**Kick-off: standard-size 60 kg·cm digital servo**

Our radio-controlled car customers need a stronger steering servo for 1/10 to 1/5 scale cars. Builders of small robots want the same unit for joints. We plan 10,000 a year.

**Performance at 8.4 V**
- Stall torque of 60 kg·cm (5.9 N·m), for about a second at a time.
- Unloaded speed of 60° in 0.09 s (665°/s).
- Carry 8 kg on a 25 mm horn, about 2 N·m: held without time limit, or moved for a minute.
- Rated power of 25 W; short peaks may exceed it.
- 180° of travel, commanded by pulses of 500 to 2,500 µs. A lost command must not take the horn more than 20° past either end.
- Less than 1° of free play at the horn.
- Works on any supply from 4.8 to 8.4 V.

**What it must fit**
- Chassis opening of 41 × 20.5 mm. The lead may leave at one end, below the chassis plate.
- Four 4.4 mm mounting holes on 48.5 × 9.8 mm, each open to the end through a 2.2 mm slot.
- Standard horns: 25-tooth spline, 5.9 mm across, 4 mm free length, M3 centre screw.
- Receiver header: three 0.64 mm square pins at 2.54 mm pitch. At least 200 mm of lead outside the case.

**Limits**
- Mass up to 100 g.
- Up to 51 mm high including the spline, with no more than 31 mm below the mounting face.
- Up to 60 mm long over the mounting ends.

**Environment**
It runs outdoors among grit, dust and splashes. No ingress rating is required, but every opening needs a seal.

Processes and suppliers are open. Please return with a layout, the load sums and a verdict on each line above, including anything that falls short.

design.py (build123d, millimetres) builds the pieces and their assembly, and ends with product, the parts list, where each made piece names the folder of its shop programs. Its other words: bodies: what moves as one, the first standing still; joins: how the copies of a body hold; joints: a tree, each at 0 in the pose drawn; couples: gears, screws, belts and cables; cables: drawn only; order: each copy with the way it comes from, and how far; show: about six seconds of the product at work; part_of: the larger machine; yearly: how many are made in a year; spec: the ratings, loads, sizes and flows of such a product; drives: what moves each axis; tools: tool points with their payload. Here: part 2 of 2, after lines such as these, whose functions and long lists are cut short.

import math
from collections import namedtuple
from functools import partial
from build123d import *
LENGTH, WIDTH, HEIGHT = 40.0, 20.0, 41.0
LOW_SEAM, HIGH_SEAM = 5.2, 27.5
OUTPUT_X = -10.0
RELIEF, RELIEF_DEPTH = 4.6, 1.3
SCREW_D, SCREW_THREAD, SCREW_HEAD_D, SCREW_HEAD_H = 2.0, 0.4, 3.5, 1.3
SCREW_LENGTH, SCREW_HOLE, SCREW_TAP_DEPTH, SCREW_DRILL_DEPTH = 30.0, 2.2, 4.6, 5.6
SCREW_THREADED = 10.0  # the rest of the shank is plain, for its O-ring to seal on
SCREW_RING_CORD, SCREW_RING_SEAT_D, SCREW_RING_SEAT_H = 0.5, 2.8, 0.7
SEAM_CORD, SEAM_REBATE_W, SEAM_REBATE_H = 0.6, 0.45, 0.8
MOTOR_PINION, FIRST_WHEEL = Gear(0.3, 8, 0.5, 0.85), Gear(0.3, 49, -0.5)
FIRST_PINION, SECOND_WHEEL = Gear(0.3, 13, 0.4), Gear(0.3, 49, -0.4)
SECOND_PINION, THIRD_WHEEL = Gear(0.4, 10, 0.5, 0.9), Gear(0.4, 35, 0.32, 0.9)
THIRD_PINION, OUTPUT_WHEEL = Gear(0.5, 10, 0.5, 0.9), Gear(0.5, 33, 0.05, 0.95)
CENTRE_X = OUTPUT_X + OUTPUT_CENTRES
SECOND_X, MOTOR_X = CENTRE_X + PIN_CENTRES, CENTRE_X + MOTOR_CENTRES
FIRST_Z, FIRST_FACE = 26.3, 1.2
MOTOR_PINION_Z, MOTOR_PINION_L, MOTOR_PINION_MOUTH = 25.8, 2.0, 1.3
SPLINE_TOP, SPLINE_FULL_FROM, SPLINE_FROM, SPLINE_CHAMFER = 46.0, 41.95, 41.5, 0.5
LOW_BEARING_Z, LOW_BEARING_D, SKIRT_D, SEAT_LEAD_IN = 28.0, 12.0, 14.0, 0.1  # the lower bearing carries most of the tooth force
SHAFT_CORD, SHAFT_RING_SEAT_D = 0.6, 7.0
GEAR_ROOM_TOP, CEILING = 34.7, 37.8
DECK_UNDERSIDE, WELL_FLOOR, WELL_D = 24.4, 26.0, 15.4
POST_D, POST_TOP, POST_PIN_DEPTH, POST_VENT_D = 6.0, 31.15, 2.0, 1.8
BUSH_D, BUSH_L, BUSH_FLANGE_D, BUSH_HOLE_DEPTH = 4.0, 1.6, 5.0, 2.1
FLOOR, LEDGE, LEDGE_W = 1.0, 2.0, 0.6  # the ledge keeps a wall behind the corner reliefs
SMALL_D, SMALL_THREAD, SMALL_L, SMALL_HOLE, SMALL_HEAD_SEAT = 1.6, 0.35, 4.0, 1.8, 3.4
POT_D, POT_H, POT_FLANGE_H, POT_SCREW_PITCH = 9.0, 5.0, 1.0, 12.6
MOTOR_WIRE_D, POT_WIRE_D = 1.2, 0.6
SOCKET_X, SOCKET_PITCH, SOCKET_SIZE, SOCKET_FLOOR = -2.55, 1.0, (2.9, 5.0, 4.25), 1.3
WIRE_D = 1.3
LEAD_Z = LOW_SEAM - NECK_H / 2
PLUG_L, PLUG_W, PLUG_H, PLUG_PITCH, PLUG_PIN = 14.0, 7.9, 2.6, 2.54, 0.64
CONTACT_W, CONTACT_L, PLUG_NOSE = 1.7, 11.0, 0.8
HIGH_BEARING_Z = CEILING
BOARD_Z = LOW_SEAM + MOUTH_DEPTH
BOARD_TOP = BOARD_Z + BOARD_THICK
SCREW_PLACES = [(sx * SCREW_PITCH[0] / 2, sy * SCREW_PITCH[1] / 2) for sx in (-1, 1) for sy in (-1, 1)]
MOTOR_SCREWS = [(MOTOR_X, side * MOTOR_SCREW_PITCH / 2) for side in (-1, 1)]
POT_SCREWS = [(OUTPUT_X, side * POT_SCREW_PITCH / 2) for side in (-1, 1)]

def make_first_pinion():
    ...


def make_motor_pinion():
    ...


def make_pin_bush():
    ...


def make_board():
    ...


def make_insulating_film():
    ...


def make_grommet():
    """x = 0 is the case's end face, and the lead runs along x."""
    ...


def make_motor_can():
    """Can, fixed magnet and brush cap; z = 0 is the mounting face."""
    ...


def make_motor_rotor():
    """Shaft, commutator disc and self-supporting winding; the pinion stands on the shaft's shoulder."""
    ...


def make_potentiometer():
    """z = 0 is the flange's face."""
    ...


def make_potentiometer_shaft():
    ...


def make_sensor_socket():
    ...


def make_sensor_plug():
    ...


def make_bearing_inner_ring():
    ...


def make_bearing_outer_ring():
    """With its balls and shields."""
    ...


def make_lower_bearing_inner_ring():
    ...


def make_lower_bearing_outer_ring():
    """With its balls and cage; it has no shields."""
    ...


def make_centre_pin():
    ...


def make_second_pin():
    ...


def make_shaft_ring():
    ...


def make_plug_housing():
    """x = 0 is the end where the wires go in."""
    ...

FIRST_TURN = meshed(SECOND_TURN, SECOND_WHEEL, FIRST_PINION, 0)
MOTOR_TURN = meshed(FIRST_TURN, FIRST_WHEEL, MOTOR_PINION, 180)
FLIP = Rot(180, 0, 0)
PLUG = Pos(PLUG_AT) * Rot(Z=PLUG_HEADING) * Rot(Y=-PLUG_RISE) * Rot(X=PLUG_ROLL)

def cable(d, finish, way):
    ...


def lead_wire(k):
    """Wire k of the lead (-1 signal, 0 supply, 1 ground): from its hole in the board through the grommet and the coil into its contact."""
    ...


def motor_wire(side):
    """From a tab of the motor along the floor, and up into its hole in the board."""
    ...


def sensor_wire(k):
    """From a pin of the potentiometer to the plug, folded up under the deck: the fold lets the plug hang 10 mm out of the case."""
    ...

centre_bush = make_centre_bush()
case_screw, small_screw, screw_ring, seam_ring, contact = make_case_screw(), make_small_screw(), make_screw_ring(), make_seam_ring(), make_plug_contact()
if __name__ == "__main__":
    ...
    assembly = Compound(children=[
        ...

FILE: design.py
        Pos(CENTRE_X, 0, FIRST_Z) * Rot(0, 0, FIRST_TURN) * make_first_pinion(),  # First pinion-1
        Pos(MOTOR_X, 0, MOTOR_PINION_Z) * Rot(0, 0, MOTOR_TURN) * make_motor_pinion(),  # Motor pinion-1
        Pos(MOTOR_X, 0, DECK_UNDERSIDE) * make_motor_can(),  # Motor can-1
        Pos(MOTOR_X, 0, DECK_UNDERSIDE) * Rot(0, 0, MOTOR_TURN) * make_motor_rotor(),  # Motor rotor-1
        Pos(OUTPUT_X, 0, DECK_UNDERSIDE) * make_potentiometer(),  # Potentiometer-1
        Pos(OUTPUT_X, 0, DECK_UNDERSIDE) * make_potentiometer_shaft(),  # Potentiometer shaft-1
        Pos(OUTPUT_X, 0, LOW_BEARING_Z) * make_lower_bearing_inner_ring(),  # Lower bearing inner ring-1
        Pos(OUTPUT_X, 0, LOW_BEARING_Z) * make_lower_bearing_outer_ring(),  # Lower bearing outer ring-1
        Pos(OUTPUT_X, 0, HIGH_BEARING_Z) * make_bearing_inner_ring(),  # Bearing inner ring-1
        Pos(OUTPUT_X, 0, HIGH_BEARING_Z) * make_bearing_outer_ring(),  # Bearing outer ring-1
        Pos(CENTRE_X, 0, WELL_FLOOR - BUSH_L) * centre_bush,  # Centre bush-1
        Pos(CENTRE_X, 0, CEILING + BUSH_L) * FLIP * centre_bush,  # Centre bush-2
        Pos(SECOND_X, 0, CEILING + BUSH_L) * FLIP * make_pin_bush(),  # Pin bush-1
        Pos(CENTRE_X, 0, WELL_FLOOR - BUSH_L) * make_centre_pin(),  # Centre pin-1
        Pos(SECOND_X, 0, POST_TOP - POST_PIN_DEPTH) * make_second_pin(),  # Second pin-1
        Pos(0, 0, BOARD_Z) * make_board(),  # Board-1
        Pos(SOCKET_X, 0, BOARD_TOP) * make_sensor_socket(),  # Sensor socket-1
        Pos(SOCKET_X, 0, BOARD_TOP + SOCKET_FLOOR) * make_sensor_plug(),  # Sensor plug-1
        Pos(0, 0, FLOOR) * make_insulating_film(),  # Insulating film-1
        Pos(-LENGTH / 2, 0, LEAD_Z) * make_grommet(),  # Grommet-1
        Pos(OUTPUT_X, 0, SPLINE_FROM - SHAFT_CORD / 2) * make_shaft_ring(),  # Shaft ring-1
        *[Pos(0, 0, z + SEAM_REBATE_H / 2) * seam_ring for z in (LOW_SEAM, HIGH_SEAM)],  # Seam ring
        *[Pos(x, y, RELIEF_DEPTH + SCREW_RING_SEAT_H / 2) * screw_ring for x, y in SCREW_PLACES],  # Screw ring
        *[Pos(x, y, RELIEF_DEPTH) * FLIP * case_screw for x, y in SCREW_PLACES],  # Case screw
        *[Pos(x, y, WELL_FLOOR) * small_screw for x, y in MOTOR_SCREWS],  # Small screw
        *[Pos(x, y, DECK_UNDERSIDE - POT_FLANGE_H) * FLIP * small_screw for x, y in POT_SCREWS],  # Small screw
        PLUG * make_plug_housing(),  # Plug housing-1
        *[PLUG * Pos(PLUG_L - PLUG_NOSE, k * PLUG_PITCH, 0) * contact for k in (-1, 0, 1)],  # Plug contact
    ])

MOTOR = "coreless DC motor 16 x 22, shaft 1.5 with a flatted 1.2 end, 8.4 V 25 W, 30500 rpm, 0.38 ohm, 2.6 mN m/A, winding 155 C"
POT = "servo potentiometer 5k linear, 9 mm, 220 degrees, flatted shaft"
BEARING = "ball bearing MR106ZZ 6 x 10 x 3"
LOW_BEARING = "ball bearing MR126, open, 6 x 12 x 3"
PLUG_NAME = "JR servo plug, 3 crimp sockets at 2.54 mm"
CASE = {"material": "aluminium 6061-T6", "finish": "black anodised"}
GEAR = {"material": "stainless steel 420", "finish": "stainless steel"}
RING = {"material": "rubber NBR", "finish": "black rubber"}
Z = [0, 0, 1]
BELOW = [0, 0, -1]


def copies(name, count):
    return [f"{name}-{k + 1}" for k in range(count)]


def hinge(name, x):
    return {"name": name, "type": "hinge", "on": "case", "moves": name, "at": [x, 0, HIGH_SEAM], "axis": Z}


def mesh(follows, drive, small, large, between):
    return {"follows": follows, "drive": drive, "ratio": -large.teeth / small.teeth, "between": between}


product = {
    "name": "60 kg cm digital servo, standard size",
    "yearly": 10000,
    "part_of": "radio-controlled car",
    "pieces": {
        "Gear cover": {"folder": "gear_cover", **CASE, "threads": [{"male": False, "d": SCREW_D, "pitch": SCREW_THREAD, "from": [x, y, HIGH_SEAM], "to": [x, y, HIGH_SEAM + SCREW_TAP_DEPTH]} for x, y in SCREW_PLACES]},
        "Middle case": {"folder": "middle_case", **CASE},
        "Bottom cover": {"folder": "bottom_cover", **CASE},
        "Output gear": {"folder": "output_gear", **GEAR},
        "Third wheel": {"folder": "third_wheel", **GEAR},
        "Third pinion": {"folder": "third_pinion", **GEAR},
        "Second wheel": {"folder": "second_wheel", **GEAR},
        "Second pinion": {"folder": "second_pinion", **GEAR},
        "First wheel": {"folder": "first_wheel", **GEAR},
        "First pinion": {"folder": "first_pinion", **GEAR},
        "Motor pinion": {"folder": "motor_pinion", **GEAR},
        "Sensor insert": {"folder": "sensor_insert", "material": "acetal (POM)", "finish": "white plastic"},
        "Centre bush": {"folder": "centre_bush", "material": "phosphor bronze", "finish": "bronze"},
        "Pin bush": {"folder": "pin_bush", "material": "phosphor bronze", "finish": "bronze"},
        "Board": {"folder": "board", "material": "FR4", "finish": "green plastic"},
        "Insulating film": {"folder": "insulating_film", "material": "PET", "finish": "#c98a1b plastic"},
        "Grommet": {"folder": "grommet", **RING},
        "Motor can": {"bought": MOTOR, "material": "steel", "finish": "nickel", "grams": 17.5,
                      "threads": [{"male": False, "d": SMALL_D, "pitch": SMALL_THREAD, "from": [0, y, 0], "to": [0, y, -3]} for _, y in MOTOR_SCREWS]},
        "Motor rotor": {"bought": MOTOR, "material": "steel", "finish": "copper", "grams": 3.3},
        "Potentiometer": {"bought": POT, "material": "PBT-GF30", "finish": "black plastic", "grams": 1},
        "Potentiometer shaft": {"bought": POT, "material": "brass", "finish": "brass", "grams": 0.4},
        "Sensor socket": {"bought": "JST SH board socket BM03B-SRSS-TB, 3 pins, 1 A", "material": "PA6", "finish": "white plastic", "grams": 0.08},
        "Sensor plug": {"bought": "JST SH plug SHR-03V-S with 3 crimp contacts, 1 A", "material": "PBT-GF30", "finish": "white plastic", "grams": 0.05},
        "Bearing inner ring": {"bought": BEARING, "material": "bearing steel 100Cr6", "finish": "steel", "grams": 0.2},
        "Bearing outer ring": {"bought": BEARING, "material": "bearing steel 100Cr6", "finish": "steel", "grams": 0.5},
        "Lower bearing inner ring": {"bought": LOW_BEARING, "material": "bearing steel 100Cr6", "finish": "steel", "grams": 0.4},
        "Lower bearing outer ring": {"bought": LOW_BEARING, "material": "bearing steel 100Cr6", "finish": "steel", "grams": 0.9},
        "Centre pin": {"bought": "hardened ground pin 2.5 h4 x 15, bearing steel, 60 HRC", "material": "hardened steel", "finish": "steel"},
        "Second pin": {"bought": "hardened ground pin 2 h4 x 10, bearing steel, 60 HRC", "material": "hardened steel", "finish": "steel"},
        "Stop pin": {"bought": "hardened dowel pin 2.5 m6 x 6, steel, ISO 8734", "material": "hardened steel", "finish": "steel"},
        "Case screw": {"bought": "pan head screw M2 x 30, head 3.5, cross recess, thread 10 long, stainless", "material": "stainless steel 304", "finish": "stainless steel",
                       "threads": [{"male": True, "d": SCREW_D, "pitch": SCREW_THREAD, "from": [0, 0, SCREW_THREADED - SCREW_LENGTH], "to": [0, 0, -SCREW_LENGTH]}]},
        "Small screw": {"bought": "ISO7045 M1.6x4"},
        "Shaft ring": {"bought": "O-ring 6 x 0.6 NBR", **RING},
        "Seam ring": {"bought": "O-ring 30 x 0.6 NBR", **RING},
        "Screw ring": {"bought": "O-ring 2 x 0.5 NBR", **RING},
        "Plug housing": {"bought": PLUG_NAME, "material": "PA6", "finish": "black plastic", "grams": 0.2},
        "Plug contact": {"bought": PLUG_NAME, "material": "phosphor bronze", "finish": "gold", "grams": 0.08},
    },
    "bodies": {
        "case": ["Middle case-1"],
        "output": ["Output gear-1", "Stop pin-1", "Sensor insert-1", "Potentiometer shaft-1", "Lower bearing outer ring-1", "Bearing inner ring-1"],
        "third gear": ["Third wheel-1", "Third pinion-1"],
        "second gear": ["Second wheel-1", "Second pinion-1"],
        "first gear": ["First wheel-1", "First pinion-1"],
        "rotor": ["Motor rotor-1", "Motor pinion-1"],
    },
    # The pinions' presses only centre their wheels, and the splines carry the torque; the three pins are shut in, and need no join
    "joins": [
        ["Third pinion-1", "Third wheel-1", "press"], ["Second pinion-1", "Second wheel-1", "press"], ["First pinion-1", "First wheel-1", "press"],
        ["Motor pinion-1", "Motor rotor-1", "glue"],
        ["Sensor insert-1", "Output gear-1", "press"], ["Potentiometer shaft-1", "Sensor insert-1", "press"],
        ["Lower bearing outer ring-1", "Output gear-1", "press"], ["Bearing outer ring-1", "Gear cover-1", "press"],
        ["Centre bush-1", "Middle case-1", "press"], ["Centre bush-2", "Gear cover-1", "press"], ["Pin bush-1", "Gear cover-1", "press"],
        ["Sensor socket-1", "Board-1", "solder"], ["Sensor plug-1", "Sensor socket-1", "press"], ["Insulating film-1", "Bottom cover-1", "glue"],
    ],
    "joints": [
        {**hinge("output", OUTPUT_X), "range": [-90, 90]},  # the commanded range; the stop pin meets the cover at 105 each way
        hinge("third gear", CENTRE_X), hinge("second gear", SECOND_X), hinge("first gear", CENTRE_X), hinge("rotor", MOTOR_X),
    ],
    "couples": [
        mesh("third gear", "output", THIRD_PINION, OUTPUT_WHEEL, ["Third pinion-1", "Output gear-1"]),
        mesh("second gear", "third gear", SECOND_PINION, THIRD_WHEEL, ["Second pinion-1", "Third wheel-1"]),
        mesh("first gear", "second gear", FIRST_PINION, SECOND_WHEEL, ["First pinion-1", "Second wheel-1"]),
        mesh("rotor", "first gear", MOTOR_PINION, FIRST_WHEEL, ["Motor pinion-1", "First wheel-1"]),
    ],
    # The bridge limits the motor to 12 A: 31 mN m x 267 at 73% gives 6 N m, and 30000 rpm / 267 gives 60 degrees in 0.09 s.
    # The peak is for about a second: U1 works out the winding's heat from current and thermistor, and lowers the limit before 150 C.
    "drives": [{"joint": "output", "by": ["Motor can-1", "Motor rotor-1"], "rated": 2.0, "peak": 5.9, "speed": 665, "brake": False}],
    "tools": [{"on": "Output gear-1", "at": [OUTPUT_X, 0, SPLINE_TOP], "payload_kg": 8}],
    # Rails: VBAT, 4.8 to 8.4 V from the receiver, by the red and brown wires (22 AWG) to J1; +3V3 from the regulator U2, 10 mA.
    # The bridge steps the current down: VBAT gives 0.4 A to hold 2 N m, and 7 A in a stall until the limit is lowered.
    # Motor: H-bridge Q1 to Q4 with gate drivers U3 and U4, by two 22 AWG wires from J2; U1 guards it by the shunt R1 and the thermistor R2.
    # Potentiometer: +3V3, wiper and ground by three wires and a keyed plug to J3, read by U1.
    # Command pulse: orange wire to J1, read by U1. No holding brake, no stop button: without supply the bridge is off.
    # The firmware (position loop, dead time, heat model) is loaded at TP1 and is not written here
    "cables": [*[cable(WIRE_D, finish, lead_wire(k)) for k, finish in ((1, "#6b3a32 plastic"), (0, "#d8281e plastic"), (-1, "#f09a28 plastic"))],
               *[cable(MOTOR_WIRE_D, finish, motor_wire(side)) for side, finish in ((1, "red plastic"), (-1, "black plastic"))],
               *[cable(POT_WIRE_D, finish, sensor_wire(k)) for k, finish in ((1, "red plastic"), (0, "white plastic"), (-1, "black plastic"))]],
    # All eight screws are set with medium thread-locker, and the teeth and pins are greased; neither is a piece
    "order": [
        {"put": ["Middle case-1"]},
        {"put": ["Centre bush-1", "Second pin-1"], "from": Z, "travel": 12},
        {"group": "motor", "steps": [{"put": ["Motor can-1", "Motor rotor-1"]}, {"put": ["Motor pinion-1"], "from": Z, "travel": 5}]},
        {"put": ["@motor"], "from": BELOW, "travel": 28},
        {"put": ["Small screw-1", "Small screw-2"], "from": Z, "travel": 12},
        {"put": ["Potentiometer-1", "Potentiometer shaft-1"], "from": BELOW, "travel": 32},
        {"put": ["Small screw-3", "Small screw-4"], "from": BELOW, "travel": 26},
        {"group": "first gear", "steps": [{"put": ["First wheel-1"]}, {"put": ["First pinion-1"], "from": Z, "travel": 5}]},
        {"put": ["@first gear"], "from": Z, "travel": 16},
        {"put": ["Centre pin-1"], "from": Z, "travel": 18},
        {"group": "output gear", "steps": [{"put": ["Output gear-1"]}, {"put": ["Sensor insert-1"], "from": BELOW, "travel": 8},
                                           {"put": ["Lower bearing inner ring-1", "Lower bearing outer ring-1"], "from": BELOW, "travel": 5}]},
        {"put": ["@output gear"], "from": Z, "travel": 14},
        {"put": ["Stop pin-1"], "from": Z, "travel": 16},
        {"group": "second gear", "steps": [{"put": ["Second wheel-1"]}, {"put": ["Second pinion-1"], "from": Z, "travel": 6}]},
        {"put": ["@second gear"], "from": Z, "travel": 20},
        {"group": "third gear", "steps": [{"put": ["Third wheel-1"]}, {"put": ["Third pinion-1"], "from": BELOW, "travel": 6}]},
        {"put": ["@third gear"], "from": Z, "travel": 20},
        {"put": ["Seam ring-2"], "from": Z, "travel": 22},
        {"group": "gear cover", "steps": [{"put": ["Gear cover-1"]}, {"put": ["Centre bush-2", "Pin bush-1", "Shaft ring-1"], "from": BELOW, "travel": 16},
                                          {"put": ["Bearing inner ring-1", "Bearing outer ring-1"], "from": BELOW, "travel": 16}]},
        {"put": ["@gear cover"], "from": Z, "travel": 22},
        # The sensor plug, which hangs out of the case on its wires, is pushed in before the board goes into its seat
        {"group": "board", "steps": [{"put": ["Board-1"]}, {"put": ["Sensor socket-1"], "from": Z, "travel": 5}, {"put": ["Sensor plug-1"], "from": Z, "travel": 6}]},
        {"put": ["@board"], "from": BELOW, "travel": 16},
        {"group": "bottom cover", "steps": [{"put": ["Bottom cover-1"]}, {"put": ["Insulating film-1", "Grommet-1"], "from": Z, "travel": 8}, {"put": ["Seam ring-1"], "from": Z, "travel": 5}]},
        # The cover lies beside the case, with the lead pushed 30 mm through its grommet, while lead and motor wires are soldered on the board's open face.
        # The lead is drawn back as the cover goes on, and the screws then squeeze the grommet onto it
        {"put": ["@bottom cover"], "from": BELOW, "travel": 10},
        {"put": copies("Screw ring", 4), "from": BELOW, "travel": 5},
        {"put": copies("Case screw", 4), "from": BELOW, "travel": 34},
        {"put": ["Plug housing-1", *copies("Plug contact", 3)], "from": Z, "travel": 10},
    ],
    "show": [{"move": {"output": 90}, "seconds": 1.2}, {"move": {"output": -90}, "seconds": 2}, {"move": {"output": 45}, "seconds": 1.2},
             {"move": {"output": -30}, "seconds": 0.8}, {"move": {"output": 0}, "seconds": 0.8}],
    "spec": {"grams": 88, "size": [None, None, SPLINE_TOP], "volts": 8.4, "watts": 25, "mates": [["Output gear-1", "M3"]], "loads": [{"joint": "output", "newton_metres": 5.9}]},
}
